**Hand-over note: visit to a housing trust in Melbourne**

The trust owns brick houses with open fireplaces. It wants them heated without rebuilding the hearths. It needs an inbuilt gas heater with a live flame behind glass and a fan for the warm air, 3,000 a year.

**What it must fit**
- Fireplace: 595 wide, 550 high, 385 mm deep. Leave 65 mm free behind our outlet for the flue adaptor.
- Front: no more than 830 x 710 mm, to clear the mantel. It laps the brick by 50 mm or more at the sides and top, and stands out 50 mm at most.
- Flue: the existing chimney, natural draught. The adaptor takes a rear-facing outlet 245 wide and 43 mm high.
- Gas: natural gas, up to 3 kPa. The flared 1/2 inch pipe comes from behind and needs a 1/2 inch BSP male flare, its tip 260 mm right of centre, 43 mm above the hearth and 79 mm behind the brick face.
- Power: 230 V, AS/NZS 3112 socket on either side of the fireplace.

**What it must do**
- Put 20 MJ/h into the room on high, burning 27 MJ/h at most. Three settings, the lowest under 9 MJ/h of gas.
- Light without a match.
- Shut off its own gas if the flame dies, the chimney blocks or the fan stops, with or without mains power.
- Have a guard before the glass, its bars no more than 17 mm apart.
- Stand about 300 cold starts a winter.

**Fitting and service**
- Two people lift it in: 36 kg at most.
- The fitter reaches every replaceable part from the room. The front comes off with four screws at most, and the glass with five more at most.

**Price and maker**
- Works cost: A$600 at most.
- The maker is a sheet-metal shop. It has no money for large press dies, and only one gas leak-test bench.

The designer's answer:

Heights are from the hearth and depths from the brick face.

## What the fireplace leaves us

**1. Case size and the side to work from.** The case is 582 wide, 528 high and 277 mm deep. That leaves 6.5 mm a side, less 1.3 mm for rivet heads. The flue spigot ends at 310 mm, so 75 mm remains for the adaptor. I considered side hatches. With 80 mm a side for a hand, the case shrinks to 435 mm, narrower than the 490 mm glass. So everything is to come out through the front.

**2. Weight sets the sheet.** There is about 3 m² of sheet. At 1 mm and 7.85 kg/m² that is 24 kg of a total near 32 kg. At 1.5 mm it would add 12 kg and break the 36 kg limit. All sheet is therefore 1 mm, stiffened by folds.

## Getting air past the fire and smoke past the air

**3. The fan goes behind the burners.** Below the burner box there are 87 mm above the base, and the fan is 98 mm high. So it stands behind the box and blows up through a 304 x 31 mm slot in the chamber floor. The air rises through a 36 mm passage behind the firebox, runs forward over its roof and leaves between louvres.

**4. Three flue tubes, not one duct.** Burnt gas has to cross that air passage, which is 462 mm wide. One duct as wide as the 245 mm outlet leaves 217 x 36 = 7,800 mm², less than the fan's slot (9,400 mm²), and chokes it. Three 60 mm tubes leave 282 x 36 = 10,200 mm², and they are stock tube.

**5. An open draught hood.** The tubes end in a hood that is open below. A strong chimney then draws room air through its mouth and pulls less on the flames. A baffle turns downdraughts past the tubes. The fan panel and a slit rubber plug round the gas pipe part the fan's intake from this space. The one plug fills the pipe openings of the fan panel and the case. With the fascia off, it goes in over the inlet elbow, drops over the pipe and is pushed back. Seals stuck behind those sheets would be out of the fitter's reach, and past a perished one the fan could draw burnt gas into the room.

**6. The heat that this layout gives up.** The firebox's back and roof offer 0.462 x (0.267 + 0.178) = 0.21 m² to the air. I estimate 11 to 15 MJ/h into the room, not 20. Reaching 20 needs roughly 0.6 m² more surface and a new flue path. I chose the flat box for its price, but it must give way to a heat exchanger with that surface. A layout must show that it fits round the firebox, and a test that the 4 MJ/h left of 24 still drive the chimney. Its 0.6 x 7.85 = 4.7 kg makes about 37 kg in all. The fascia's 0.46 m² of sheet and the guard's 0.9 kg of wire, 4.5 kg together, are hung after the lift, so two people lift about 32 kg.

## Three settings and a safe shut-off

**7. Jets.** Burner pressure is 0.92 kPa, behind the control's 1 kPa regulator. The control's specification gives no inlet rating yet; it must cover the supply's 3 kPa. The jets are 1.2 mm (front), 1.9 mm (rear) and 0.45 mm (pilot), 4.13 mm² together. Gas of 0.75 kg/m³ leaves at √(2 x 920 / 0.75) = 49.5 m/s. With a discharge coefficient of 0.85 that is 0.63 m³/h, or 24 MJ/h at 38.7 MJ/m³. Front and pilot alone burn 7.6 MJ/h. A 1.2 mm restrictor in the rear burner's first feed gives about 14 MJ/h.

**8. Two burners, not one turned down.** One burner with all the ports would carry 2.3 W/mm² on low, where a flame may light back. With two, the front burner always runs at 6.8 W/mm². The rear runs at 8.9 on high, but at 3.3 on medium, which needs a light-back test. The burners' screw tabs are offset by 12 mm, so swapped burners can't be screwed down.

**9. Shut-off without mains.** A thermocouple in the pilot flame holds the gas valve open. Two bimetal switches sit in its loop. The spill switch (140 °C) hangs 35 mm below the hood's mouth, where room air cools it until gas spills. The overheat switch (150 °C) sits in the warm air above the firebox. If either opens, the valve closes.

## One drawer for the gas, one front to lift off

**10. The gas train is a drawer.** Burner box, injector blocks, pilot, tubes, control, hose and inlet are built and leak tested as one unit on the single bench. Fitted piece by piece, every joint would need testing inside the case. The year's 3,000 make 58 drawers a week, and a timed trial must show that the bench keeps up. The box slides on two runners and is held by two screws, the control by two more. For service the glass, logs and burners come out first, and the hose is undone. With the drawer out, the grille and fan follow.

**11. Surround.** The fascia is 750 x 645 x 22 mm, in brushed 430 stainless. It hooks over the top edge and has three screws below. It lifts 5 mm and comes forward, and the button window leaves room for that. Each leg has a slot for the cord.

**12. Guard.** Fifteen 4 mm wires at 18.7 mm pitch leave 14.7 mm between them. Alone they would leave 23 mm open above the vent strip, and 19 mm below a louvre that reached 24 mm from the brick. The guard also stands 19 mm in front of the strip, so one more wire in its face would still let fingers up behind it. So a folded ledge above the strip comes forward to 14 mm from the lowest wire, and the louvres reach 28 mm, which leaves 16 mm at the top. The guard's face is 44 mm from the brick.

## Metals by temperature and price

**13.** The case is galvanised DX51D. The firebox reaches an estimated 400 °C, too near zinc's melting point of 420 °C, so the chamber is DC01 steel, hot-dip aluminised and painted. Stainless would also serve there but costs more. I keep it for the burners, the guard and the surround.

## Making, at 3,000 a year

- **Sheet parts:** laser and press brake with a 1 mm inside bend radius. No large dies.
- **Chamber:** continuous welds wherever fire borders on room air, then a leak test, then paint. The hood has 15 mm flanges for this.
- **Fascia:** folded, welded, then brushed.
- **Guard:** bent wire, resistance welded at the crossings.
- **Flue and mixing tubes:** sawn from stock.
- **Gas tubes:** 6 mm aluminium, bent to 18 mm radius, with straight ends for the olives.
- **Injector blocks:** milled from 30 mm square aluminium.
- **Inlet adaptor:** turned from brass hexagon.
- **Pipe plug:** moulded in EPDM rubber, then slit with a knife.
- **Buttons and badge:** small injection moulds.
- **Bought:** gas control, pilot set, fan, spark generator, switches, glass-ceramic pane, logs, jets, hose, union, wiring parts, fasteners.

## Assembly

1. Weld, test and paint the chamber, then fit the spill switch.
2. Fit feet, terminals, spark generator and their cover to the base.
3. Rivet on the sides and fan panel, then the chamber, rear and top. Stick on the wall seal.
4. From the front, fit the fan, grille and switch bracket.
5. Build and leak test the gas train. Slide it in, screw it fast, rivet the inlet bracket and plug in the leads. Push in the pipe plug. The installer takes it out to let the elbow through, and pushes it back when the union is tight.
6. Fit burners, granules, logs, glass and its two retainers.
7. Push on the buttons, hang the fascia and drive its three screws.

## Check against the brief

| Target | Verdict |
|---|---|
| Fireplace 595 x 550 x 385, 65 mm for the adaptor | Met: 585 over rivet heads, 528 high, 75 mm left |
| Front at most 830 x 710, lap 50, stand-out 50 | Met: 754 x 645 with the cord grommets; lap 77 at the sides, 95 at the top; 44 mm out |
| Flue outlet 245 x 43 | Met: 245 x 43 mm over the outside of the spigot |
| Gas flare and its place | Met: 260, 43 and 79 mm |
| Socket on either side | Met: a cord slot in each leg |
| 20 MJ/h into the room | Missed: 11 to 15 estimated |
| Gas 27 MJ/h at most, lowest under 9 | Met by calculation: 24 and 7.6 |
| Three settings | Drawn, at 7.6, 14 and 24 MJ/h by calculation; medium awaits its light-back test |
| Lights without a match | To be tested: while the button is held in, the control feeds the pilot alone, so that no gas gathers over the front burner before there is a flame. Back at its latch, the button feeds the front burner too, and delayed ignition there needs a test |
| Shuts off by itself | Open: the spill switch must first get its lower switching point. Then to be tested with a dead flame, a blocked flue and a stopped fan, on each setting, with and without mains |
| Guard bars 17 mm apart at most | Met: 14.7 mm, with 14 mm at the foot and 16 mm at the top |
| 300 cold starts a winter | To be tested: the flat panels have no beads or sliding joints. The strain in the seams between the hot firebox and the cooler air jacket has to be worked out first, and beads added if it is too high |
| 36 kg | Met as drawn: about 32 kg complete. With the heat exchanger I estimate about 32 kg to lift in, before the fascia and guard are hung; its new flue path isn't weighed yet and must be added |
| All replaceable parts reached from the room | Missed: the spill switch is behind the chamber. It must hang on a strip that slides out beside the chamber. Only 27 mm are free there, and the switch's face sits 57 mm further in, so its place has to be worked out with the heat exchanger's flue path |
| Four screws for the front, five for the glass | Met: three and four |
| A$600 | Not costed. Served by one sheet thickness, no large dies and aluminised steel; the heat exchanger will add cost, so parts and hours must be summed with it before release |

Other weak spots:
- The guard needs a probe test, above all at its foot and top.
- With a blocked flue on low, I estimate only 155 °C at the 140 °C spill switch. The heat exchanger will cool that gas further. The switch needs a lower switching point, chosen with the exchanger and the switch's strip in place, from readings on low with a blocked flue and on high with a clear one. The exchanger also warms the air round the overheat switch, so its 150 °C must be checked with the fan running and stopped.
- Two switches and long leads add resistance to the thermocouple's loop. The valve's hold must be proved hot.

## Not safe or warm enough yet

The model that follows has neither the heat exchanger nor the spill switch's strip and lower switching point. The switch holds up its release because people could be hurt, the heat exchanger because the trust is paying for warmth.

design.py (build123d, millimetres) builds the pieces and their assembly, and ends with product, the parts list, where each made piece names the folder of its shop programs. Its other words: bodies: what moves as one, the first standing still; joins: how the copies of a body hold; joints: a tree, each at 0 in the pose drawn; holds_by: the pair that keeps a setting, or hand, or load; stops: copies that meet at the end of a range; cables: drawn only; order: each copy with the way it comes from, and how far; show: about six seconds of the product at work; in_place: wound, tied or threaded where it sits; yearly: how many are made in a year; spec: the ratings, loads, sizes and flows of such a product. Part 1 of 3:

FILE: design.py
"""Inbuilt gas flame fire heater: 24 MJ/h on natural gas, fan assisted, natural-draught flue."""
import math
from itertools import pairwise

from build123d import *


# Sheet metal
T, BEND_R, FLANGE = 1, 1, 15
SET = T + BEND_R  # from an outside corner to the flat
RIVET_HOLE, SCREW_HOLE, CLINCH_HOLE, PILOT_HOLE, STUD_HOLE = 3.3, 4.5, 5.4, 2.2, 4

# Case; the wall is at y = 0
CASE_X, CASE_H, CASE_D, CASE_FRONT, FOOT_H = 291, 528, 277, -3, 12
INNER_X, REAR_Y, FLOOR_Z = CASE_X - 2 * T, CASE_D - T, FOOT_H + T
REAR_LAP, SKIRT = 9, 10
SIDE_RIVET_Y, DECK_RIVET_Y, FAN_PANEL_RIVET_YZ = (28, 138, 248), (39, 177), ((236, 118), (252, 82))
WALL_FLANGE_X, WALL_CORNER = 368, 40  # wall flanges behind the fascia
SEAL_X, SEAL_Z, SEAL_T = 360, 628, 3  # the wall squeezes it to 2
WALL_HOLE, WALL_HOLE_Z = 5.5, (100, 450)  # for the installer's wall screws, which pass through the seal
REAR_RIVET_X, REAR_RIVET_Z, FOOT_X, FOOT_Y = (-200, 0, 200), (100, 440), 265, (14, 255)
FOOT_SEAT, FOOT_NUT_HOLE = 3.4, 6.4
PIPE_OPENING, PIPE_OPENING_XZ = (56, 36), (246, 46)  # passes the inlet elbow on the installer's pipe
PIPE_PLUG_L, PIPE_PLUG_HEAD, PIPE_PLUG_HOLE, PLUG_SQUEEZE = 58, (2, 10), 12.5, 0.1  # fills both openings, and grips the 1/2 inch pipe; the head's lap and depth
WIRE_COVER, WIRE_COVER_X, WIRE_COVER_Z, WIRE_COVER_FOOT = (26, 11, 320), -319, 140, 12

# Fascia
FASCIA_X, FASCIA_H, FASCIA_D, OPENING_X, OPENING_H = 375, 645, 22, 255.5, 525
MITRE_GAP, LAND = 1.5, SET + 0.5  # the mitres stop short of the bends
HOOK_LIP, STRAP = 5, (110, 30)
RAIL_FRONT, SLOT_Z, RAIL_TOP, PLATE_LAP = -21, (30, 75), 105, 9
SLOT_X, CHEEK_D, WINDOW, WINDOW_Z = (-177, 197), 28, (65, 28), 51  # the window clears the buttons while the fascia is lifted off its hook
VENT_Z, VENT_SLOPE, VENT_HOLE, VENT_PITCH, VENT_COUNT = (113, 144), (11, 14.5), 11, 20, 25
FASCIA_SCREW_X, FASCIA_SCREW_Z, FASCIA_HOLE, NOTCH_R = (-200, 0, 200), 111, 5.5, 7
LOUVRE_Z, LOUVRE_FLAT, LOUVRE_REACH, LOUVRE_DROP = (467, 502), 10, 14, 11
CORD_Y, CORD_Z, CORD_SLOT, GROMMET_HOLE = -10.5, 13, 7, 10
BADGE, BADGE_X, BADGE_Z = (63, 17, 2), 200, 89
PEG_D, PEG_L, PEG_PITCH = 3, 3, 44

# Guard
WIRE_D, WIRE_COUNT, WIRE_PITCH, UPRIGHT_D, WIRE_BEND = 4, 15, 18.7, 3.5, 1.5  # bend radius in diameters
GUARD_X, GUARD_Y, GUARD_Z, GUARD_RETURN, UPRIGHT_PITCH = 255, -42, 314.5, 14, 127
GUARD_HOOK_Y, GUARD_HOOK_Z, GUARD_HOOK_L = -12, 137, 13
LEDGE_Z, LEDGE_D, LEDGE_LIP = 172, 28, 8  # closes the guard's foot
CROSSING = (WIRE_D + UPRIGHT_D) / 2 - 0.04
POST_X, POST_Y = GUARD_X - CROSSING, -33

# Chamber and glass
DECK_Z, CHAMBER_X, CHAMBER_FRONT = 167, 231, 8
GLASS, GLASS_Z, GLASS_LAP, TAPE_T, TAPE_SQUEEZE = (490, 264, 4), 300, 12, 2, 0.5
STAY_W, STAY_Y = 13, 38
SHIELD_X, SHIELD_REACH, SHIELD_Z = 210, 33, (71, 95, 133, 198)  # heights above the deck
# Heat exchanger and flue, heights above the deck
FIREBOX_Y, FIREBOX_H, JACKET_Y, JACKET_H, PAN_FLANGE = 186, 267, 222, 345, 19
FRAME_X, FRAME_H, MOUTH_X, MOUTH_H, RETAINER_SCREW_X, RETAINER_SCREW_Z = 262, 283, 228, 251, 200, 8
DECK_BACK, BAY_X, BAY_Y, EAR_X, EAR, EAR_SCREW_Z = 240, (-214, 199), 120, 275, (20, 17), 9
LOG_PEGS, LOG_PEG_H = ((-130, 40), (70, 20)), 30  # x and width: unequal, so that the logs seat one way only
FLUE_D, FLUE_PITCH, FLUE_H, FLUE_L = 60, 140, 158, 42
BAFFLE_X, BAFFLE_REACH, BAFFLE_Z = 200, 24, (228, 210, 186, 135)
HOOD_X, HOOD_Z, HOOD_H = 205, 250, 240
SPIGOT, SPIGOT_Z, SPIGOT_END = (245, 43), 442, 310  # takes the 43 x 245 flue adaptor

# Burner box and burners
BOX_X, BOX_Y, BOX_Z, BOX_FLANGE, BOX_GAP, SILL_Z, SILL_D = 215, (7, 128), 100, 18, 0.5, 182, 6
RUNNER_X, RUNNER_L, RUNNER_DROP = 235, 116, 6
AIR_HOLE, AIR_PITCH, AIR_COUNT, AIR_Z = 28, 34, 12, 133
BURNER_Y, JET_Z, TEST_HOLE = (34, 92), 143, 14
BURNER, TAB, BURNER_SCREW_X, TAB_Y = (380, 40, 40), (23, 16), 207, (-6, 6)  # the tabs differ, so swapped burners can't be screwed down
PORT, PORT_PITCH, PORT_COUNT, PORT_ROW, CROSS_PORT = (10, 1), 14, 26, 4, 15
MIXER_D, MIXER_L, MIXER_IN, PRIMARY_D, PRIMARY_AT = 18, 230, 3, 11, 13.5
PILOT_X, PILOT_Y, PILOT_SLOT, PILOT_SCREW, PILOT_STEM = 84, 63, (42, 12), 28, 14
PILOT_PORT, ELECTRODE_TAIL, THERMOCOUPLE_TAIL = (0, 15, -11), 34, 26

# Gas train
FRONT_JET, REAR_JET, BYPASS = 1.2, 1.9, 1.2  # with the 0.45 pilot: about 7.5, 14 and 24 MJ/h at 0.92 kPa
TUBE_D, TUBE_WALL, TUBE_R, TUBE_IN, MAIN_TURN_Y, PILOT_TURN_Y = 6, 0.8, 18, 12, 146, 126
BLOCK, FRONT_BLOCK_L, REAR_BLOCK_L, BLOCK_SCREW = 30, 66, 49, 10.5
TEST_PORT, FRONT_PORT, REAR_PORTS = 16, 56, (18, 39)  # from the block's end face: the olives' seats clear the jet's thread, and a spanner passes between the nuts
SOCKET_D, SOCKET_DEEP, GALLERY_D, GALLERY_END = 18.2, 6, 5, 7
PORT_THREAD, JET_THREAD, M4_THREAD = (10, 1, 7), (8, 1, 7.5), (4, 0.7, 8.5)  # diameter, pitch, depth
TUBE_SEAT, CONE_D, CONE_Z, CONE_ANGLE = (6.1, BLOCK / 2), 8, 9.2, 60  # the olive's cone, for 6 mm compression fittings
CONTROL_X, CONTROL_D, CONTROL_Z, GATE_Y, GALLERY_Z, MAGNET_L = (-46, 36), 84, 24, 64, 13, 12
CONTROL_PORTS = {"front": (-36, GALLERY_Z), "pilot": (20, GALLERY_Z), "bypass": (0, -GALLERY_Z), "rear": (-20, -GALLERY_Z)}
SPINDLE_D, STEM_D, STEM_FLAT = 8, 6, 4.5  # the stem is a 6 mm D shaft
STROKE, LATCHED = 8, 6  # a button is pushed right in, and comes back to its latch
SADDLE_X, SADDLE_Y, SADDLE_AT_X, CONTROL_SCREW_Y = 27, (3, 84), -227, (36, 60)
CLEAT, CLEAT_NOTCH, CLEAT_SCREW_X, CLEAT_SCREW_Z = (48, 13.5), (11, 3.5), 14, 7.5
INLET_X, INLET_Y, INLET_Z, INLET_TIP, BULKHEAD_X, BULKHEAD = 260, 45, 43, 79, 214, (44, 47, 40)
BSP_D, BSP_PITCH, BSP_L, BSP_RELIEF, BSP_CHAMFER = 20.955, 1.814, 22, 18, 1.5  # G1/2
FLARE_D, FLARE_PITCH, FLARE_L, FLARE_TIP, FLARE_RELIEF = 15.875, 1.411, 16.5, 9, 13.5  # 5/8-18 UNF, 45 degree flare
ADAPTOR_AF, ADAPTOR_HEX, ADAPTOR_BORE, RELIEF_W = 24, 9, 7.5, 3
UNION_L, UNION_LIP, UNION_NECK, UNION_COLLAR = 19, 3, 15, (18.5, 3)
HOSE_END, INLET_WASHER, WASHER_SQUEEZE, TEST_WASHER = 32, (11, 18.5, 2.5), 0.5, (10.2, 14, 1)

# Buttons
BUTTON, BUTTON_L, BUTTON_PITCH, BUTTON_X, BUTTON_Y, BUTTON_Z, DISH_D = 19.4, 23, 20, -222, -31, 53, 15
BUTTON_WALL, BUTTON_BOSS, BOSS_L, BOSS_SLIT, RING_L, DRAFT = 1.8, 8.3, 8, 1.5, 6, 1

# Fan and electrics
FAN_X, FAN_Y, FAN_Z, FAN_TOP, ROTOR_D, BLADES = 153, 178, 85, 143, 60, 24  # it slides out over the wiring cover and the inlet
FAN_EAR_X, FAN_EAR_Z, FAN_MOTOR = 164, (51, 127), (56, 46, 46)
AIR_SLOT_Y, FAN_PANEL_FLANGE, FAN_PANEL_LIP, FAN_MOUTH = (189, 220), (40, 24, 151), 25, (36, 40)  # the mouth: before and below the axis
GRILLE_SLOT, GRILLE_PITCH, GRILLE_COUNT, GRILLE_WEB, GRILLE_SCREW_X = 8, 11, 27, 7, 110
SHELF, SHELF_X, SHELF_Z, SHELF_KNEE, SHELF_SCREW_Z = (46, 156, 36), -165, 470, 63, (479, 499)
SWITCH_Y, SWITCH_Z, SWITCH_PITCH, SPILL_Y, SPILL_Z, SPILL_TAB = (142, 104), 490, 24, 249, 215, (34, 45)
WIRING_Y, COVER_X, TERMINAL_X, FUSE_X, EARTH_X, IGNITER_X = 110, -16, -133, -104, -72, 30
COVER, OUTLET_Y, FUSE_D, FUSE_Z, IGNITER, IGNITER_TAB_Y, IGNITER_TAB_Z = (312, 44, 30), 10, 12, 13, (50, 28, 26), 9, 17
CORD_D, BUSH_HOLE, BUSH_FLATS = 6.8, 12, 10.8
POLE_PITCH, POLE_Z, IGNITER_EAR, IGNITER_T, EAR_T, LOCK_T, NUT_T, LUG_T = 8, 3.4, 32, 2.4, 1.5, 0.9, 3.2, 0.75

# Logs, as rows of x, y, half depth and height above the deck
FRONT_LOG = [(-226, 40, 24, 48), (-200, 44, 25, 68), (-165, 52, 22, 58), (-130, 57, 19, 47), (-85, 58, 19, 50), (-45, 57, 20, 54),
             (10, 59, 19, 46), (55, 58, 20, 52), (105, 59, 19, 45), (150, 57, 20, 53), (190, 50, 23, 60), (226, 46, 24, 47)]
REAR_LOG = [(-226, 112, 26, 84), (-202, 116, 28, 126), (-160, 123, 25, 116), (-110, 125, 24, 113), (-60, 126, 23, 101), (10, 127, 22, 88),
            (52, 125, 24, 103), (95, 126, 23, 97), (140, 127, 22, 86), (185, 125, 24, 92), (226, 124, 24, 80)]
LOG_ARCH, GRANULE, GRANULE_COUNT, GRANULE_Y = (364, 17), 8, 42, (-16, -9, 3)  # the granules leave the ports free

UP, DOWN, LEFT, RIGHT, FRONT, BACK = (0, 0, 1), (0, 0, -1), (-1, 0, 0), (1, 0, 0), (0, -1, 0), (0, 1, 0)
ON, UNDER, CORNER = (Align.CENTER, Align.CENTER, Align.MIN), (Align.CENTER, Align.CENTER, Align.MAX), (Align.MIN,) * 3
CUT = Mode.SUBTRACT
SIGNS = (-1, 1)
FACING = Rot(0, 0, -90)  # sizes run x across, y back and z up; the finished heater is turned to face -x


def seat(point, way):
    """A place on a face, with z pointing out of it."""
    return Location(Plane(point, x_dir=BACK if way[0] else RIGHT, z_dir=way))


def behind(seats, stack):
    """The far side of the sheets that a screw passes."""
    return [s * Pos(0, 0, -stack) * Rot(180, 0, 0) for s in seats]


# Where the pieces stand
BASE_AT, TOP_AT, REAR_AT = Pos(0, 0, FOOT_H), Pos(0, 0, CASE_H), Pos(0, REAR_Y, 0)
SIDE_AT, FAN_PANEL_AT = Pos(CASE_X - T, 0, 0), Pos(0, JACKET_Y, 0)
GUIDE_AT, GRILLE_AT = (Pos(0, y, FAN_TOP + 0.5) for y in (JACKET_Y, AIR_SLOT_Y[0] - T))
DECK_AT, HOOD_AT, BOX_AT = Pos(0, 0, DECK_Z), Pos(0, JACKET_Y + T, HOOD_Z), Pos(0, 0, BOX_Z)
FRAME_AT, LEFT_WALL_AT = seat((0, CHAMBER_FRONT, DECK_Z), FRONT), Pos(-CHAMBER_X, 0, DECK_Z)
SHELF_AT, CLEAT_AT = Pos(SHELF_X, CHAMBER_FRONT, SHELF_Z), Pos(SADDLE_AT_X, SADDLE_Y[0] + T, FLOOR_Z)
GLASS_AT = seat((0, CHAMBER_FRONT - T - TAPE_T - GLASS[2] / 2, GLASS_Z), FRONT)
CONTROL_AT, SADDLE_AT = Pos(BUTTON_X, 6, BUTTON_Z), Pos(SADDLE_AT_X, 0, FLOOR_Z)
HOSE_AT, ELBOW_AT = CONTROL_AT * Pos(CONTROL_X[1], GATE_Y, -GALLERY_Z), Pos(INLET_X, INLET_Y, INLET_Z)
PILOT_AT, BULKHEAD_AT = Pos(PILOT_X, PILOT_Y, BOX_Z), Pos(BULKHEAD_X, INLET_Y, FLOOR_Z)
ADAPTOR_AT, FAN_AT = seat((BULKHEAD_X, INLET_Y, INLET_Z), RIGHT), Pos(0, FAN_Y, FAN_Z)
BLOCK_AT = [Pos(-BOX_X, y, JET_Z) for y in BURNER_Y]
TEST_AT = BLOCK_AT[0] * seat((-TEST_PORT, -BLOCK / 2, 0), FRONT)
BURNER_AT = [Pos(0, y, DECK_Z + T) for y in BURNER_Y]
SWITCH_AT = [*[seat((SHELF_X + T, y, SWITCH_Z), RIGHT) for y in SWITCH_Y], seat((-HOOD_X, SPILL_Y, SPILL_Z), LEFT)]  # fan, overheat, spill
ELECTRODE_AT, UNION_AT = PILOT_AT * Pos(PILOT_STEM, 0, 0), ADAPTOR_AT * Pos(0, 0, BSP_L + INLET_WASHER[2] - WASHER_SQUEEZE)
THERMOCOUPLE_AT, MAGNET_AT = PILOT_AT * Pos(-PILOT_STEM, 0, 0), CONTROL_AT * seat((BUTTON_PITCH, CONTROL_D, -GALLERY_Z), BACK)
PIPE_AT = [seat((PIPE_OPENING_XZ[0], y, PIPE_OPENING_XZ[1]), BACK) for y in (JACKET_Y + T, REAR_Y)]
PIPE_PLUG_AT, PIPE_PLUG_XY = PIPE_AT[0] * Pos(0, 0, -T), (INLET_X - PIPE_OPENING_XZ[0], PIPE_OPENING_XZ[1] - INLET_Z)
HARNESS_AT = [Pos(-268, 190, DECK_Z), Pos(-120, sum(SWITCH_Y) / 2, DECK_Z + JACKET_H + T)]  # grommets in the chamber floor and the air jacket
TERMINAL_AT, IGNITER_AT, EARTH_AT = (Pos(x, WIRING_Y, FLOOR_Z) for x in (TERMINAL_X, IGNITER_X, EARTH_X))
COVER_AT, PLUG_AT = Pos(COVER_X, WIRING_Y, FLOOR_Z), Pos(-370, 230, 17)
BUSH_AT = COVER_AT * seat((-COVER[0] / 2, OUTLET_Y, COVER[2] / 2), LEFT)
OUTLET_AT = [COVER_AT * seat((x, y, COVER[2] / 2), way) for x, y, way in  # to the switches, the motor and the electrode
             ((-COVER[0] / 2, -OUTLET_Y, LEFT), (COVER[0] / 2, OUTLET_Y, RIGHT), (PILOT_X + PILOT_STEM - COVER_X, -COVER[1] / 2, FRONT))]
FUSE_AT, LUG_AT = seat((FUSE_X, WIRING_Y - COVER[1] / 2, FLOOR_Z + FUSE_Z), FRONT), EARTH_AT * Pos(0, 0, LOCK_T + NUT_T)
BUTTON_AT = [seat((BUTTON_X + i * BUTTON_PITCH, BUTTON_Y + BUTTON_L, BUTTON_Z), FRONT) for i in (1, 0, -1)]
CEILING = BUTTON_L - BUTTON_WALL - 0.2  # of a button, from its open end
WALL_HOLES = [seat((s * (SEAL_X - FLANGE / 2), 0, z), FRONT) for s in SIGNS for z in WALL_HOLE_Z]
SIDES = ((-1, LEFT), (1, RIGHT))
FLUES = [seat((i * FLUE_PITCH, FIREBOX_Y - 2 * T, DECK_Z + FLUE_H), BACK) for i in (-1, 0, 1)]
MITRE = Vector(FASCIA_X - OPENING_X, FASCIA_H - OPENING_H)
MITRE_ANGLE = math.degrees(math.atan2(MITRE.Y, MITRE.X))

# Where the fasteners' heads bear
BASE_RIVETS = [seat((s * CASE_X, y, FOOT_H + FLANGE / 2 + 0.5), w) for s, w in SIDES for y in SIDE_RIVET_Y[::2]]
TOP_RIVETS = [seat((s * CASE_X, y, CASE_H - FLANGE / 2 - 0.5), w) for s, w in SIDES for y in SIDE_RIVET_Y]
TOP_RIVETS += [seat((x, CASE_D, CASE_H - FLANGE / 2 - 0.5), BACK) for x in REAR_RIVET_X]
DECK_RIVETS = [seat((s * (CASE_X - T), y, DECK_Z - FLANGE / 2 - 0.5), w) for s, w in SIDES for y in DECK_RIVET_Y]
PANEL_RIVETS = [seat((s * (CASE_X - T), y, z), w) for s, w in SIDES for y, z in FAN_PANEL_RIVET_YZ]
REAR_RIVETS = [seat((x, REAR_Y, FOOT_H + FLANGE / 2 + 0.5), BACK) for x in REAR_RIVET_X]
REAR_RIVETS += [seat((s * (INNER_X - FLANGE / 2), REAR_Y, z), BACK) for s in SIGNS for z in REAR_RIVET_Z]
BRACKET_RIVETS = [seat((BULKHEAD_X - x, INLET_Y + s * (BULKHEAD[0] + FLANGE) / 2, FOOT_H), DOWN) for s in SIGNS for x in (9, BULKHEAD[2] - 7)]
FEET = [Pos(s * FOOT_X, y, FOOT_H) for s in SIGNS for y in FOOT_Y]
FOOT_SCREWS = [f * seat((0, 0, -FOOT_SEAT), DOWN) for f in FEET]
IGNITER_SCREWS = [IGNITER_AT * Pos(s * IGNITER_EAR, 0, IGNITER_T) for s in SIGNS]
COVER_SCREWS = [COVER_AT * Pos(s * (COVER[0] + FLANGE) / 2, 9 - COVER[1] / 2, T) for s in SIGNS]
TERMINAL_SCREWS = [TERMINAL_AT * Pos(0, s * POLE_PITCH / 2, 2.5) for s in SIGNS]
SWITCH_SCREWS = [at * Pos(s * SWITCH_PITCH / 2, 0, 0.7) for at in SWITCH_AT for s in SIGNS]
FAN_SCREWS = [seat((s * FAN_EAR_X, JACKET_Y - EAR_T - LOCK_T, z), FRONT) for s in SIGNS for z in FAN_EAR_Z]
GRILLE_SCREWS = [GRILLE_AT * seat((s * GRILLE_SCREW_X, -T - LOCK_T, FLANGE - 5), FRONT) for s in SIGNS]
CONTROL_SCREWS = [seat((SADDLE_AT_X, y, BUTTON_Z - CONTROL_Z - T), DOWN) for y in CONTROL_SCREW_Y]
CLEAT_SCREWS = [CLEAT_AT * seat((s * CLEAT_SCREW_X, -T, CLEAT_SCREW_Z), FRONT) for s in SIGNS]
SHELF_SCREWS = [seat((-CHAMBER_X - PAN_FLANGE + FLANGE / 2, CHAMBER_FRONT - T, z), FRONT) for z in SHELF_SCREW_Z]
BLOCK_SCREWS = [at * seat((T, s * BLOCK_SCREW, s * BLOCK_SCREW), RIGHT) for at in BLOCK_AT for s in SIGNS]
PILOT_SCREWS = [PILOT_AT * Pos(s * PILOT_SCREW, 0, T) for s in SIGNS]
BOX_SCREWS = [seat((s * EAR_X, BOX_Y[0], DECK_Z + EAR_SCREW_Z), FRONT) for s in SIGNS]
BURNER_SCREWS = [at * Pos(BURNER_SCREW_X, y, 0) for at, y in zip(BURNER_AT, TAB_Y)]
RETAINER_Z = GLASS[1] / 2 + TAPE_T

GLASS_SCREWS = [seat((s * RETAINER_SCREW_X, CHAMBER_FRONT - 2 * T, GLASS_Z + up * (RETAINER_Z + RETAINER_SCREW_Z)), FRONT) for up in SIGNS for s in SIGNS]
FASCIA_SCREWS = [seat((x, BOX_Y[0] - T, FASCIA_SCREW_Z), FRONT) for x in FASCIA_SCREW_X]
FOOT_NUTS, BASE_NUTS = behind(FOOT_SCREWS, FOOT_SEAT + T), behind(IGNITER_SCREWS, IGNITER_T + T) + behind(COVER_SCREWS, 2 * T)
DECK_NUTS, WALL_NUTS, CLEAT_NUTS = (behind(screws, 2 * T) for screws in (BURNER_SCREWS + BOX_SCREWS, SHELF_SCREWS, CLEAT_SCREWS))
FRAME_NUTS, FAN_NUTS = behind(GLASS_SCREWS[2:], 2 * T), behind(FAN_SCREWS, LOCK_T + EAR_T + T)
BOX_NUTS, GUIDE_NUTS = behind(GLASS_SCREWS[:2] + FASCIA_SCREWS, 2 * T), behind(GRILLE_SCREWS, LOCK_T + 2 * T)
FAN_LOCKS, EARTH_LOCKS = [s * Pos(0, 0, -LOCK_T) for s in FAN_SCREWS + GRILLE_SCREWS], [EARTH_AT * Pos(), LUG_AT * Pos(0, 0, LUG_T)]
SCREWS = IGNITER_SCREWS + COVER_SCREWS + FAN_SCREWS + GRILLE_SCREWS + SHELF_SCREWS + BOX_SCREWS + CLEAT_SCREWS + BURNER_SCREWS + GLASS_SCREWS + FASCIA_SCREWS
LONG_SCREWS, LOCKS = CONTROL_SCREWS + BLOCK_SCREWS + PILOT_SCREWS, FAN_LOCKS + EARTH_LOCKS

RIVETS = BASE_RIVETS + PANEL_RIVETS + BRACKET_RIVETS + DECK_RIVETS + REAR_RIVETS + TOP_RIVETS
NUTS = BASE_NUTS + CLEAT_NUTS + DECK_NUTS + WALL_NUTS + FRAME_NUTS + FAN_NUTS + GUIDE_NUTS + BOX_NUTS

# Roots of the 6.3 mm tabs
MICRO_TABS = [CONTROL_AT * seat((12 * i, 35, CONTROL_Z + 7), BACK) for i in range(-2, 3)]  # fan high, low, common; ignition out, in
MOTOR_TABS = [FAN_AT * seat((FAN_X + FAN_MOTOR[0], 12 * i, 0), RIGHT) for i in (-1, 0, 1)]  # low, high, neutral
IGNITER_TABS = [IGNITER_AT * seat((-IGNITER[0] / 2, s * IGNITER_TAB_Y, IGNITER_TAB_Z), LEFT) for s in SIGNS]  # live, neutral
SWITCH_TABS = [at * Pos(6 * s, 0, 11) * Rot(0, 0, 90) for at in SWITCH_AT for s in SIGNS]
LOOP_TABS = [THERMOCOUPLE_AT * seat((0, 0, -THERMOCOUPLE_TAIL), DOWN), MAGNET_AT * Pos(0, 0, MAGNET_L)]  # the flame failure loop unplugs here, and frees the burner box
TABS = MICRO_TABS + MOTOR_TABS + IGNITER_TABS + SWITCH_TABS + LOOP_TABS
SPARK_POST = IGNITER_AT * seat((IGNITER[0] / 2, -IGNITER_TAB_Y, IGNITER_TAB_Z), RIGHT)

# Gas tubes: the port at the control, the port that it feeds, and where the tube turns
OUTLETS = {name: CONTROL_AT * seat((x, CONTROL_D, z), BACK) for name, (x, z) in CONTROL_PORTS.items()}
TUBES = {"front": (OUTLETS["front"], BLOCK_AT[0] * seat((-FRONT_PORT, BLOCK / 2, 0), BACK), MAIN_TURN_Y),
         "bypass": (OUTLETS["bypass"], BLOCK_AT[1] * seat((-REAR_PORTS[0], BLOCK / 2, 0), BACK), MAIN_TURN_Y),
         "rear": (OUTLETS["rear"], BLOCK_AT[1] * seat((-REAR_PORTS[1], BLOCK / 2, 0), BACK), MAIN_TURN_Y),
         "pilot": (OUTLETS["pilot"], PILOT_AT * seat(PILOT_PORT, BACK), PILOT_TURN_Y)}

# Centre lines of the guard's wires
WIRE_PATH = [(-GUARD_X, GUARD_RETURN, 0), (-GUARD_X, 0, 0), (GUARD_X, 0, 0), (GUARD_X, GUARD_RETURN, 0)]
UPRIGHT_PATH = [(0, 0, GUARD_HOOK_Z - WIRE_D / 2), (0, 0, -GUARD_HOOK_Z), (0, GUARD_HOOK_L, -GUARD_HOOK_Z)]
POST_END = [(GUARD_HOOK_L, GUARD_HOOK_Y - POST_Y), (0, GUARD_HOOK_Y - POST_Y), (0, 0)]
POST_PATH = [(x, y, GUARD_HOOK_Z) for x, y in POST_END] + [(x, y, -GUARD_HOOK_Z) for x, y in POST_END[::-1]]


# ---------------------------------------------------------------- features

def bent(axis, points, start, end):
    """Folded sheet from start to end along the axis. One face follows the points, and the metal lies to their left."""
    plane, sign = {"x": (Plane.YZ, 1), "y": (Plane.XZ, -1), "z": (Plane.XY, 1)}[axis]
    lefts = [Vector(a[1] - b[1], b[0] - a[0]).normalized() for a, b in pairwise(points)]
    other = [Vector(p) + (a + b) * T / (1 + a.dot(b)) for p, a, b in zip(points, lefts[:1] + lefts, lefts + lefts[-1:])]
    radii = [SET if a.cross(b).Z > 0 else BEND_R for a, b in pairwise(lefts)]
    with BuildPart() as strip:
        with BuildSketch(plane.offset(sign * start)):
            with BuildLine():
                FilletPolyline(*points, radius=radii)
                FilletPolyline(*other, radius=[SET + BEND_R - r for r in radii])
                Line(points[0], other[0])
                Line(points[-1], other[-1])
            make_face()
        extrude(amount=end - start, dir=plane.z_dir * sign)
    return strip.part


def slab(xs, ys, zs, mode=Mode.ADD):
    """A box between two values on each axis."""
    with Locations((min(xs), min(ys), min(zs))):
        Box(*(max(v) - min(v) for v in (xs, ys, zs)), align=CORNER, mode=mode)


def pierce(seats, d, at=Pos()):
    """Holes through the sheet at these seats, in a piece that stands at at."""
    with Locations([at.inverse() * s for s in seats]):
        Cylinder(d / 2, 12, mode=CUT)


def turned(*profile):
    """A body of revolution about z, from its corners as radius and height."""
    with BuildPart() as body:
        with BuildSketch(Plane.XZ):
            Polygon(*profile, align=None)
        revolve(axis=Axis.Z)
    return body.part


def drill(seats, d, depth):
    """Blind holes that end in a 118 degree point."""
    point = turned((0, 0), (0, -depth - d / 2 / math.tan(math.radians(59))), (d / 2, -depth), (d / 2, 0))
    with Locations(seats):
        add(point, mode=CUT)


def tap(seats, d, pitch, depth):
    drill(seats, d - pitch, depth + 1.5 * pitch + 0.1)
    with Locations(seats):
        Cylinder(d / 2, depth, align=UNDER, mode=CUT)


def cone_depth(r):
    """How deep in a tube port the olive's cone has this radius."""
    return CONE_Z + (CONE_D / 2 - r) / math.tan(math.radians(CONE_ANGLE / 2))


def tube_port(seats, depth=TUBE_SEAT[1]):
    """M10x1 port for a 6 mm tube: the cone closes the olive on it."""
    tap(seats, *PORT_THREAD)
    drill(seats, TUBE_SEAT[0], depth)
    with Locations(seats):
        add(turned((0, 0), (0, -cone_depth(TUBE_D / 2)), (TUBE_D / 2, -cone_depth(TUBE_D / 2)), (CONE_D / 2, -CONE_Z), (CONE_D / 2, 0)), mode=CUT)


def hexagon(flats, z0, z1):
    with BuildPart() as prism:
        with BuildSketch(Plane.XY.offset(z0)):
            RegularPolygon(flats / 2, 6, major_radius=False)
        extrude(amount=z1 - z0)
    return prism.part


def flare():
    """5/8-18 UNF male flare, standing on its shoulder."""
    cone = FLARE_L - (FLARE_D - FLARE_TIP) / 2
    return turned((0, 0), (FLARE_RELIEF / 2, 0), (FLARE_RELIEF / 2, RELIEF_W), (FLARE_D / 2, RELIEF_W), (FLARE_D / 2, cone), (FLARE_TIP / 2, FLARE_L), (0, FLARE_L))


def rod(points, d, radius, wall=0):
    """Wire or tube, bent along the points."""
    with BuildPart() as wire:
        with BuildLine():
            FilletPolyline(*points, radius=radius)
        with BuildSketch(Plane(points[0], z_dir=Vector(points[1]) - Vector(points[0]))):
            Circle(d / 2)
            if wall:
                Circle(d / 2 - wall, mode=CUT)
        sweep()
    return wire.part


def pipe_opening(where, at):
    with Locations(at.inverse() * where):
        Box(*PIPE_OPENING, 3 * T, mode=CUT)


# ---------------------------------------------------------------- case

def make_base():
    back = REAR_Y - T
    with BuildPart() as base:
        add(bent("y", [(-CASE_X, FLANGE), (-CASE_X, 0), (CASE_X, 0), (CASE_X, FLANGE)], CASE_FRONT + SET, back - SET))
        add(bent("x", [(CASE_FRONT + T, -SKIRT + T), (CASE_FRONT + T, 0), (FLANGE, 0)], -INNER_X, INNER_X))
        add(bent("x", [(back - FLANGE, 0), (back, 0), (back, FLANGE)], FLANGE + SET - INNER_X, INNER_X - FLANGE - SET))
        for s in SIGNS:
            slab((s * CASE_X, s * (CASE_X - T)), (back - SET, CASE_D), (SET, FLANGE))  # covers the rear corner
        pierce(BASE_RIVETS + REAR_RIVETS[:3] + BRACKET_RIVETS, RIVET_HOLE, BASE_AT)
        pierce(BASE_NUTS, CLINCH_HOLE, BASE_AT)
        pierce(FOOT_NUTS, FOOT_NUT_HOLE, BASE_AT)
        pierce(TERMINAL_SCREWS, 1.7, BASE_AT)
        pierce([EARTH_AT], STUD_HOLE, BASE_AT)
    return base.part


def make_top():
    with BuildPart() as top:
        add(bent("y", [(CASE_X, -FLANGE), (CASE_X, 0), (-CASE_X, 0), (-CASE_X, -FLANGE)], CASE_FRONT + T + SET, CASE_D - SET))
        add(bent("x", [(CASE_D, -FLANGE), (CASE_D, 0), (CASE_FRONT + SET, 0), (CASE_FRONT + SET, FLANGE)], -INNER_X, INNER_X))
        for s in SIGNS:
            slab((s * CASE_X, s * (CASE_X - T)), (CASE_D - SET, CASE_D), (-FLANGE, -SET))  # covers the rear corner
        pierce(TOP_RIVETS, RIVET_HOLE, TOP_AT)
    return top.part


def make_right_side():
    front, back = CASE_FRONT + T, REAR_Y - T
    with BuildPart() as side:
        add(bent("z", [(WALL_FLANGE_X - CASE_X + T, front), (0, front), (0, back), (-FLANGE, back)], FOOT_H + SET, CASE_H - SET))
        pierce(BASE_RIVETS + TOP_RIVETS + DECK_RIVETS + PANEL_RIVETS + REAR_RIVETS, RIVET_HOLE, SIDE_AT)
        pierce(WALL_HOLES, WALL_HOLE, SIDE_AT)
    return side.part


def make_left_side():
    return mirror(make_right_side(), Plane.YZ)


def make_rear():
    with BuildPart() as rear:
        slab((-INNER_X, INNER_X), (-T, 0), (FOOT_H, CASE_H - SET))
        add(bent("z", [(CASE_X, -REAR_LAP + T), (CASE_X, 0), (-CASE_X, 0), (-CASE_X, -REAR_LAP + T)], FOOT_H + FLANGE + 0.5, CASE_H - FLANGE - 0.5))
        with Locations((0, 0, SPIGOT_Z)):
            Box(SPIGOT[0] + 3, 3 * T, SPIGOT[1] + 3, mode=CUT)  # the spigot rises as the chamber warms
        pipe_opening(PIPE_AT[1], REAR_AT)
        pierce(REAR_RIVETS + TOP_RIVETS[-3:], RIVET_HOLE, REAR_AT)
    return rear.part


def make_pipe_plug():
    """Keeps the fan from drawing on the fireplace and the draught hood. Slit below, so that it drops over the pipe and is pushed in from the front"""
    (wide, high), (lap, head) = (side + 2 * PLUG_SQUEEZE for side in PIPE_OPENING), PIPE_PLUG_HEAD
    with BuildPart() as plug:
        Box(wide, high, PIPE_PLUG_L, align=ON)
        chamfer(plug.edges().group_by(Axis.Z)[-1], 3)  # leads it through the openings
        Box(wide + 2 * lap, high + 2 * lap, head, align=UNDER)  # the fitter's hold on it
        with Locations(PIPE_PLUG_XY):
            Cylinder(PIPE_PLUG_HOLE / 2, 3 * PIPE_PLUG_L, mode=CUT)
            Box(0.3, high, 3 * PIPE_PLUG_L, align=(Align.CENTER, Align.MIN, Align.CENTER), mode=CUT)
    return plug.part


def make_wire_cover():
    """Takes the thermal switches' leads down behind the fascia's left leg, away from the chamber"""
    x, deep, foot = WIRE_COVER[0] / 2, WIRE_COVER[1], WIRE_COVER[0] / 2 + WIRE_COVER_FOOT
    return bent("z", [(-foot, -T), (-x, -T), (-x, -deep), (x, -deep), (x, -T), (foot, -T)], 0, WIRE_COVER[2])


def make_top_front_panel():
    """Closes the fireplace above the case, and carries the fascia"""
    with BuildPart() as panel:
        with BuildSketch(Plane.XZ) as outline:
            Rectangle(2 * WALL_FLANGE_X, FASCIA_H - CASE_H + 0.5, align=(Align.CENTER, Align.MIN))
            chamfer(outline.vertices().group_by(Axis.Y)[-1], WALL_CORNER)
        extrude(amount=-T)
    return panel.part


# ---------------------------------------------------------------- chamber: aluminised steel, with 600 C stove paint where it is seen

def make_deck():
    """The burners' bay is open to the front, so that the burner box slides out with its pilot."""
    with BuildPart() as deck:
        add(bent("y", [(INNER_X, -FLANGE), (INNER_X, 0), (-INNER_X, 0), (-INNER_X, -FLANGE)], CHAMBER_FRONT + SET, DECK_BACK))
        slab((-FRAME_X, FRAME_X), (CHAMBER_FRONT, DECK_BACK), (-T, 0))
        slab(BAY_X, (0, BAY_Y), (-T, 0), CUT)
        slab((T - FAN_X, FAN_X - T), AIR_SLOT_Y, (-T, 0), CUT)  # room air rises through it
        upstands = [(s * EAR_X, EAR[0], CHAMBER_FRONT + T, EAR[1]) for s in SIGNS] + [(x, wide, BAY_Y - BEND_R, LOG_PEG_H) for x, wide in LOG_PEGS]
        for x, wide, y, high in upstands:
            add(bent("x", [(y + FLANGE, 0), (y, 0), (y, high)], x - wide / 2, x + wide / 2))
        pierce(DECK_RIVETS, RIVET_HOLE, DECK_AT)
        pierce(DECK_NUTS, CLINCH_HOLE, DECK_AT)
        pierce(HARNESS_AT[:1], GROMMET_HOLE, DECK_AT)
    return deck.part


def make_runner():
    """A joggled strip under the chamber floor; a flange of the burner box slides on it"""
    return bent("y", [(RUNNER_DROP + FLANGE, 0), (RUNNER_DROP, 0), (0, -RUNNER_DROP), (BOX_X + SET - RUNNER_X, -RUNNER_DROP)], -RUNNER_L / 2, RUNNER_L / 2)


def make_firebox():
    with BuildPart() as firebox:
        add(bent("x", [(FIREBOX_Y - FLANGE, 0), (FIREBOX_Y, 0), (FIREBOX_Y, FIREBOX_H), (CHAMBER_FRONT, FIREBOX_H), (CHAMBER_FRONT, FIREBOX_H - FLANGE + T)], -CHAMBER_X, CHAMBER_X))
        pierce(FLUES, FLUE_D + 0.4, DECK_AT)
    return firebox.part


def make_right_wall():
    with BuildPart() as wall:
        add(bent("y", [(PAN_FLANGE, JACKET_H), (0, JACKET_H), (0, 0), (PAN_FLANGE, 0)], CHAMBER_FRONT + SET, JACKET_Y - SET))
        add(bent("z", [(PAN_FLANGE, JACKET_Y), (0, JACKET_Y), (0, CHAMBER_FRONT), (PAN_FLANGE, CHAMBER_FRONT)], SET, JACKET_H - SET))
    return wall.part


def make_left_wall():
    with BuildPart() as wall:
        add(make_right_wall().mirror(Plane.YZ))
        pierce(WALL_NUTS, CLINCH_HOLE, LEFT_WALL_AT)
    return wall.part

def make_jacket():
    """With the firebox it forms the room-air passage"""
    with BuildPart() as jacket:
        add(bent("x", [(CHAMBER_FRONT, JACKET_H), (JACKET_Y, JACKET_H), (JACKET_Y, 0), (DECK_BACK, 0)], -CHAMBER_X - PAN_FLANGE, CHAMBER_X + PAN_FLANGE))
        pierce([f * Pos(0, 0, FLUE_L) for f in FLUES], FLUE_D + 0.4, DECK_AT)
        pierce(HARNESS_AT[1:], GROMMET_HOLE, DECK_AT)
    return jacket.part


def make_stay():
    high = JACKET_H - FIREBOX_H
    return bent("x", [(FLANGE, high), (0, high), (0, 0), (FLANGE, 0)], -STAY_W / 2, STAY_W / 2)


def make_glass_frame():
    """The glass seats on it at the top and sides, and on the burner box below."""
    with BuildPart() as frame:
        with BuildSketch():
            Rectangle(2 * FRAME_X, FRAME_H, align=(Align.CENTER, Align.MIN))
            RectangleRounded(2 * MOUTH_X, 2 * MOUTH_H, 3, mode=CUT)
        extrude(amount=T)
        pierce(FRAME_NUTS, CLINCH_HOLE, FRAME_AT)
    return frame.part


def make_heat_shield():
    return bent("x", list(zip((0, 0, -SHIELD_REACH, -SHIELD_REACH), SHIELD_Z)), -SHIELD_X, SHIELD_X)


def make_flue_tube():
    with BuildPart() as tube:
        Cylinder(FLUE_D / 2, FLUE_L, align=ON)
        Hole(FLUE_D / 2 - T)
    return tube.part


def make_baffle():
    """Turns a downdraught past the flue tubes"""
    return bent("x", list(zip((0, 0, BAFFLE_REACH, BAFFLE_REACH), BAFFLE_Z)), -BAFFLE_X, BAFFLE_X)


def make_draught_hood():
    """Open below, so that the chimney draws room air and doesn't pull on the flames"""
    deep, wide = REAR_Y - JACKET_Y - 2 * T, HOOD_X + FLANGE
    with BuildPart() as hood:
        add(bent("z", [(wide, T), (HOOD_X, T), (HOOD_X, deep), (-HOOD_X, deep), (-HOOD_X, T), (-wide, T)], 0, HOOD_H - SET))
        add(bent("x", [(deep, 0), (deep, HOOD_H), (T, HOOD_H), (T, HOOD_H + FLANGE)], SET - HOOD_X, HOOD_X - SET))
        slab((-HOOD_X, HOOD_X), (T + SET, deep - SET), (HOOD_H - T, HOOD_H))
        for s in SIGNS:
            slab((s * HOOD_X, s * (HOOD_X - T)), (T + SET, deep - SET), (0, HOOD_H - T - 0.3))  # closed corners, which are TIG welded
        with Locations((T / 2 - HOOD_X, SPILL_Y - JACKET_Y - T, 0)):
            Box(T, *SPILL_TAB, align=UNDER)  # hangs the spill switch below the mouth, where room air cools it until the flue spills
        with Locations((0, deep, SPIGOT_Z - HOOD_Z)):
            Box(SPIGOT[0] + 0.4, 3 * T, SPIGOT[1] + 2 * BEND_R, mode=CUT)
        pierce(SWITCH_SCREWS[4:], PILOT_HOLE, HOOD_AT)
    return hood.part


def make_spigot_half():
    x, z, long = SPIGOT[0] / 2, SPIGOT[1] / 2, SPIGOT_END - REAR_Y + 2 * T
    with BuildPart() as half:
        add(bent("y", [(x, 0), (x, z), (-x, z), (-x, 0)], BEND_R, long))
        add(bent("x", [(long, z), (0, z), (0, z + FLANGE)], SET - x, x - SET))
    return half.part

def make_retainer():
    deep, lip, x = GLASS[2] + 2 * TAPE_T, GLASS_LAP + TAPE_T, GLASS[0] / 2 + TAPE_T
    with BuildPart() as retainer:
        add(bent("x", [(-deep, -lip), (-deep, 0), (0, 0), (0, FLANGE)], BEND_R - x, x - BEND_R))
        add(bent("z", [(x, -SET), (x, -deep), (-x, -deep), (-x, -SET)], -lip, -SET))  # end tabs keep the glass in the middle
        pierce([seat((s * RETAINER_SCREW_X, 0, RETAINER_SCREW_Z), FRONT) for s in SIGNS], SCREW_HOLE)
    return retainer.part


# ---------------------------------------------------------------- fan mounting and wiring

def make_terminal_cover():
    """Shuts in the terminal strip, the spark generator and the mains leads that cross behind the air slot; carries the fuse and the cord's bushing."""
    x, y, high = COVER[0] / 2, COVER[1] / 2, COVER[2]
    with BuildPart() as cover:
        add(bent("y", [(x + FLANGE, T), (x, T), (x, high), (-x, high), (-x, T), (-x - FLANGE, T)], SET - y, y - SET))
        add(bent("x", [(y, 0.5), (y, high), (-y, high), (-y, 0.5)], SET - x, x - SET))
        with BuildSketch(Plane(COVER_AT.inverse() * BUSH_AT)):
            Circle(BUSH_HOLE / 2)
            Rectangle(BUSH_HOLE, BUSH_FLATS, mode=Mode.INTERSECT)
        extrude(amount=-T, mode=CUT)
        pierce([FUSE_AT], FUSE_D + 0.4, COVER_AT)
        pierce(OUTLET_AT, GROMMET_HOLE, COVER_AT)
        pierce(COVER_SCREWS, SCREW_HOLE, COVER_AT)
    return cover.part


def make_switch_bracket():
    """Holds the fan and overheat switches in the warm air, clear of the hot wall; its shelf shades them from the firebox."""
    wide, deep, high = SHELF
    with BuildPart() as bracket:
        add(bent("y", [(0, high), (0, 0), (wide, 0)], SHELF_KNEE + 2 * SET, deep))
        add(bent("z", [(0, deep), (0, SHELF_KNEE), (-SHELF_KNEE, 0), (-CHAMBER_X - PAN_FLANGE - SHELF_X, 0)], SET + T, high))
        pierce(SHELF_SCREWS, SCREW_HOLE, SHELF_AT)
        pierce(SWITCH_SCREWS[:4], PILOT_HOLE, SHELF_AT)
    return bracket.part


def make_fan_panel():
    """Parts the fan's intake from the space that the draught hood opens into. Its lips above and below make it a stiff seat for the fan."""
    deep, low, high = FAN_PANEL_FLANGE
    with BuildPart() as panel:
        add(bent("x", [(FAN_PANEL_LIP, DECK_Z - T), (0, DECK_Z - T), (0, FLOOR_Z), (FAN_PANEL_LIP, FLOOR_Z)], SET - INNER_X, INNER_X - SET))
        add(bent("z", [(-INNER_X, deep), (-INNER_X, 0), (INNER_X, 0), (INNER_X, deep)], low, high))
        pipe_opening(PIPE_AT[0], FAN_PANEL_AT)
        pierce(PANEL_RIVETS, RIVET_HOLE, FAN_PANEL_AT)
        pierce(FAN_NUTS, CLINCH_HOLE, FAN_PANEL_AT)
    return panel.part


def make_fan_guide():
    front, wide = AIR_SLOT_Y[0] - T - JACKET_Y, FAN_X + FLANGE
    with BuildPart() as guide:
        add(bent("z", [(-wide, -T), (-FAN_X, -T), (-FAN_X, front), (FAN_X, front), (FAN_X, -T), (wide, -T)], 0, DECK_Z - T - GUIDE_AT.position.Z))
        pierce(GUIDE_NUTS, CLINCH_HOLE, GUIDE_AT)
    return guide.part


def make_fan_grille():
    """Keeps fingers out of the fan's mouth."""
    deep, high = GRILLE_AT.position.Y - FAN_Y + FAN_MOUTH[0] + BEND_R, FAN_TOP - FAN_Z + FAN_MOUTH[1]
    with BuildPart() as grille:
        add(bent("x", [(-deep, -high), (-deep, 0), (0, 0), (0, FLANGE + SET)], -FAN_X, FAN_X))
        for plane, long in ((Plane.XZ.offset(deep), high), (Plane.XY, deep)):
            with BuildSketch(plane), Locations((0, -long / 2)), GridLocations(GRILLE_PITCH, 0, GRILLE_COUNT, 1):
                SlotOverall(long - 2 * GRILLE_WEB, GRILLE_SLOT, rotation=90)
            extrude(amount=SET, both=True, mode=CUT)
        pierce(GRILLE_SCREWS, SCREW_HOLE, GRILLE_AT)
    return grille.part


# ---------------------------------------------------------------- burners and gas train

def make_burner_box():
    """A drawer on two runners, screwed on by its ears. It takes its air from behind the vent strip; the wings and closed corners keep the fan from drawing on it."""
    (front, back), deck, sill = BOX_Y, DECK_Z - BOX_Z, SILL_Z - BOX_Z
    high, wide, wing = deck - T - RUNNER_DROP, BOX_X + BOX_FLANGE, EAR_X + EAR[0] / 2
    with BuildPart() as box:
        add(bent("y", [(-wide, high), (-BOX_X, high), (-BOX_X, 0), (BOX_X, 0), (BOX_X, high), (wide, high)], front + 2 * SET, back - SET))
        add(bent("x", [(front + SILL_D, sill), (front, sill), (front, 0), (back, 0), (back, high)], SET - BOX_X, BOX_X - SET))
        slab((-wing, wing), (front, front + T), (2 * SET, deck - BOX_GAP))
        slab((BOX_GAP - MOUTH_X, MOUTH_X - BOX_GAP), (front, front + T), (high, sill - SET))  # the glass's lower seat
        slab((-BOX_X, BOX_X), (back - T, back), (2 * SET, high + T))
        slab((-BOX_X, BAY_X[1]), (back - T, back), (high, deck - T - BOX_GAP))  # stops short of the burners' nuts
        for s in SIGNS:
            slab((s * wing, s * (wing - EAR[0])), (front, front + T), (high, deck + EAR[1]))
            slab((s * BOX_X, s * (BOX_X - T)), (front + T + BOX_GAP, back - T - BOX_GAP), (2 * SET, high - SET))
        pierce([seat((-BOX_X - TEST_PORT, front, JET_Z), FRONT)], TEST_HOLE, BOX_AT)
        with Locations(seat((0, front, AIR_Z - BOX_Z), FRONT)), GridLocations(AIR_PITCH, 0, AIR_COUNT, 1):
            Cylinder(AIR_HOLE / 2, 3 * T, mode=CUT)
        with BuildSketch(), Locations((PILOT_X, PILOT_Y)):
            SlotOverall(*PILOT_SLOT)
        extrude(amount=T, mode=CUT)
        pierce([at * seat((0, 0, 0), RIGHT) for at in BLOCK_AT], MIXER_D + 0.5, BOX_AT)
        pierce(BLOCK_SCREWS + PILOT_SCREWS + BOX_SCREWS, SCREW_HOLE, BOX_AT)
        pierce(BOX_NUTS, CLINCH_HOLE, BOX_AT)
    return box.part


def burner_cover(rows, to_pilot, tab_y):
    """Top and sides of a burner, with rows of flame ports and a cross-lighting port on the pilot's side."""
    long, wide, high = BURNER
    with BuildPart() as cover:
        add(bent("x", [(wide / 2, -high), (wide / 2, 0), (-wide / 2, 0), (-wide / 2, -high)], -long / 2, long / 2))
        slab((long / 2, long / 2 + TAB[0]), (tab_y - TAB[1] / 2, tab_y + TAB[1] / 2), (-T, 0))
        with BuildSketch():
            with Locations([(0, y) for y in rows]), GridLocations(PORT_PITCH, 0, PORT_COUNT, 1):
                SlotOverall(*PORT)
            inner = max(y * to_pilot for y in rows) + 2
            with Locations((PILOT_X, to_pilot * (inner + CROSS_PORT) / 2)):
                SlotOverall(CROSS_PORT - inner, PORT[1], rotation=90)
        extrude(amount=-T, mode=CUT)
        pierce([Pos(BURNER_SCREW_X, tab_y)], SCREW_HOLE)
    return cover.part


def make_front_burner():
    return burner_cover([-PORT_ROW], 1, TAB_Y[0])


def make_rear_burner():
    return burner_cover([-PORT_ROW, PORT_ROW], -1, TAB_Y[1])


def make_burner_tray():
    long, wide, high = BURNER
    with BuildPart() as tray:
        add(bent("y", [(-long / 2, -T), (-long / 2, -high), (long / 2, -high), (long / 2, -T)], T - wide / 2, wide / 2 - T))
        fillet(tray.edges().filter_by(Axis.X).group_by(Axis.Z)[-1], BEND_R)
        pierce([seat((-long / 2, 0, JET_Z - DECK_Z - T), LEFT)], MIXER_D + 0.4)
    return tray.part


def make_mixing_tube():
    with BuildPart() as tube:
        Cylinder(MIXER_D / 2, MIXER_L, align=ON)
        Hole(MIXER_D / 2 - T)
        with Locations(seat((0, 0, PRIMARY_AT), RIGHT)):
            Cylinder(PRIMARY_D / 2, 2 * MIXER_D, mode=CUT)  # fixed primary air
    return tube.part


def injector_block(long, back_ports, front_ports=()):
    with BuildPart() as block:
        slab((-long, 0), (-BLOCK / 2, BLOCK / 2), (-BLOCK / 2, BLOCK / 2))
        with Locations(seat((0, 0, 0), RIGHT)):
            Cylinder(SOCKET_D / 2, SOCKET_DEEP, align=UNDER, mode=CUT)  # the mixing tube slides in it as it warms
        drill([seat((0, 0, 0), RIGHT)], GALLERY_D, long - GALLERY_END)
        tap([seat((-SOCKET_DEEP, 0, 0), RIGHT)], *JET_THREAD)
        tap([seat((0, s * BLOCK_SCREW, s * BLOCK_SCREW), RIGHT) for s in SIGNS], *M4_THREAD)
        tube_port([seat((-x, BLOCK / 2, 0), BACK) for x in back_ports] + [seat((-x, -BLOCK / 2, 0), FRONT) for x in front_ports])
    return block.part


def make_front_block():
    return injector_block(FRONT_BLOCK_L, [FRONT_PORT], [TEST_PORT])


def make_rear_block():
    return injector_block(REAR_BLOCK_L, REAR_PORTS)


def tube_path(name):
    """Centre line of a gas tube, from the mouth of the control's port."""
    start, end, turn_y = TUBES[name]
    to, turn = end.position - start.position, turn_y - start.position.Y
    return [(0, -TUBE_IN, 0), (0, turn, 0), (to.X, turn, to.Z), (to.X, to.Y - TUBE_IN, to.Z)]


def make_gas_tube(name):
    return rod(tube_path(name), TUBE_D, TUBE_R, TUBE_WALL)


def make_control_bracket():
    """Stands on the base, is screwed to the cleat from the front, and slides out with the control."""
    (front, back), high = SADDLE_Y, BUTTON_Z - CONTROL_Z - FLOOR_Z
    with BuildPart() as bracket:
        add(bent("y", [(SADDLE_X, 0), (SADDLE_X, high), (-SADDLE_X, high), (-SADDLE_X, 0)], front + SET + T, back))
        add(bent("x", [(back, high), (front, high), (front, T)], SET - SADDLE_X, SADDLE_X - SET))
        pierce(CONTROL_SCREWS + CLEAT_SCREWS, SCREW_HOLE, SADDLE_AT)
    return bracket.part


def make_control_cleat():
    wide, high = CLEAT
    with BuildPart() as cleat:
        add(bent("x", [(0, high), (0, 0), (FLANGE, 0)], -wide / 2, wide / 2))
        slab((-CLEAT_NOTCH[0] / 2, CLEAT_NOTCH[0] / 2), (0, T), (high - CLEAT_NOTCH[1], high), CUT)  # passes the control's screw heads
        pierce(CLEAT_NUTS, CLINCH_HOLE, CLEAT_AT)
    return cleat.part


def make_inlet_bracket():
    """Two cheeks take the pull of the installer's pipe."""
    wide, high, deep = BULKHEAD
    y = wide / 2
    with BuildPart() as bracket:
        add(bent("x", [(-y - FLANGE, 0), (T - y, 0), (T - y, 2 * SET)], -deep, T - SET))
        mirror(about=Plane.XZ)
        add(bent("z", [(-deep, -y), (T, -y), (T, y), (-deep, y)], 2 * SET, high))
        with BuildSketch(Plane.XZ):
            Polygon((-8, high), (-deep, high), (-deep, 12), align=None)
        extrude(amount=y, both=True, mode=CUT)
        pierce([ADAPTOR_AT], BSP_D + 0.5, BULKHEAD_AT)
        pierce(BRACKET_RIVETS, RIVET_HOLE, BULKHEAD_AT)
    return bracket.part


def make_inlet_adaptor():
    with BuildPart() as adaptor:
        add(hexagon(ADAPTOR_AF, -ADAPTOR_HEX, 0))
        add(turned((0, 0), (BSP_RELIEF / 2, 0), (BSP_RELIEF / 2, RELIEF_W), (BSP_D / 2, RELIEF_W), (BSP_D / 2, BSP_L), (0, BSP_L)))
        chamfer(adaptor.edges().group_by(Axis.Z)[-1], BSP_CHAMFER)
        with Locations(seat((0, 0, -ADAPTOR_HEX), DOWN)):
            add(flare())
        Hole(ADAPTOR_BORE / 2)
    return adaptor.part
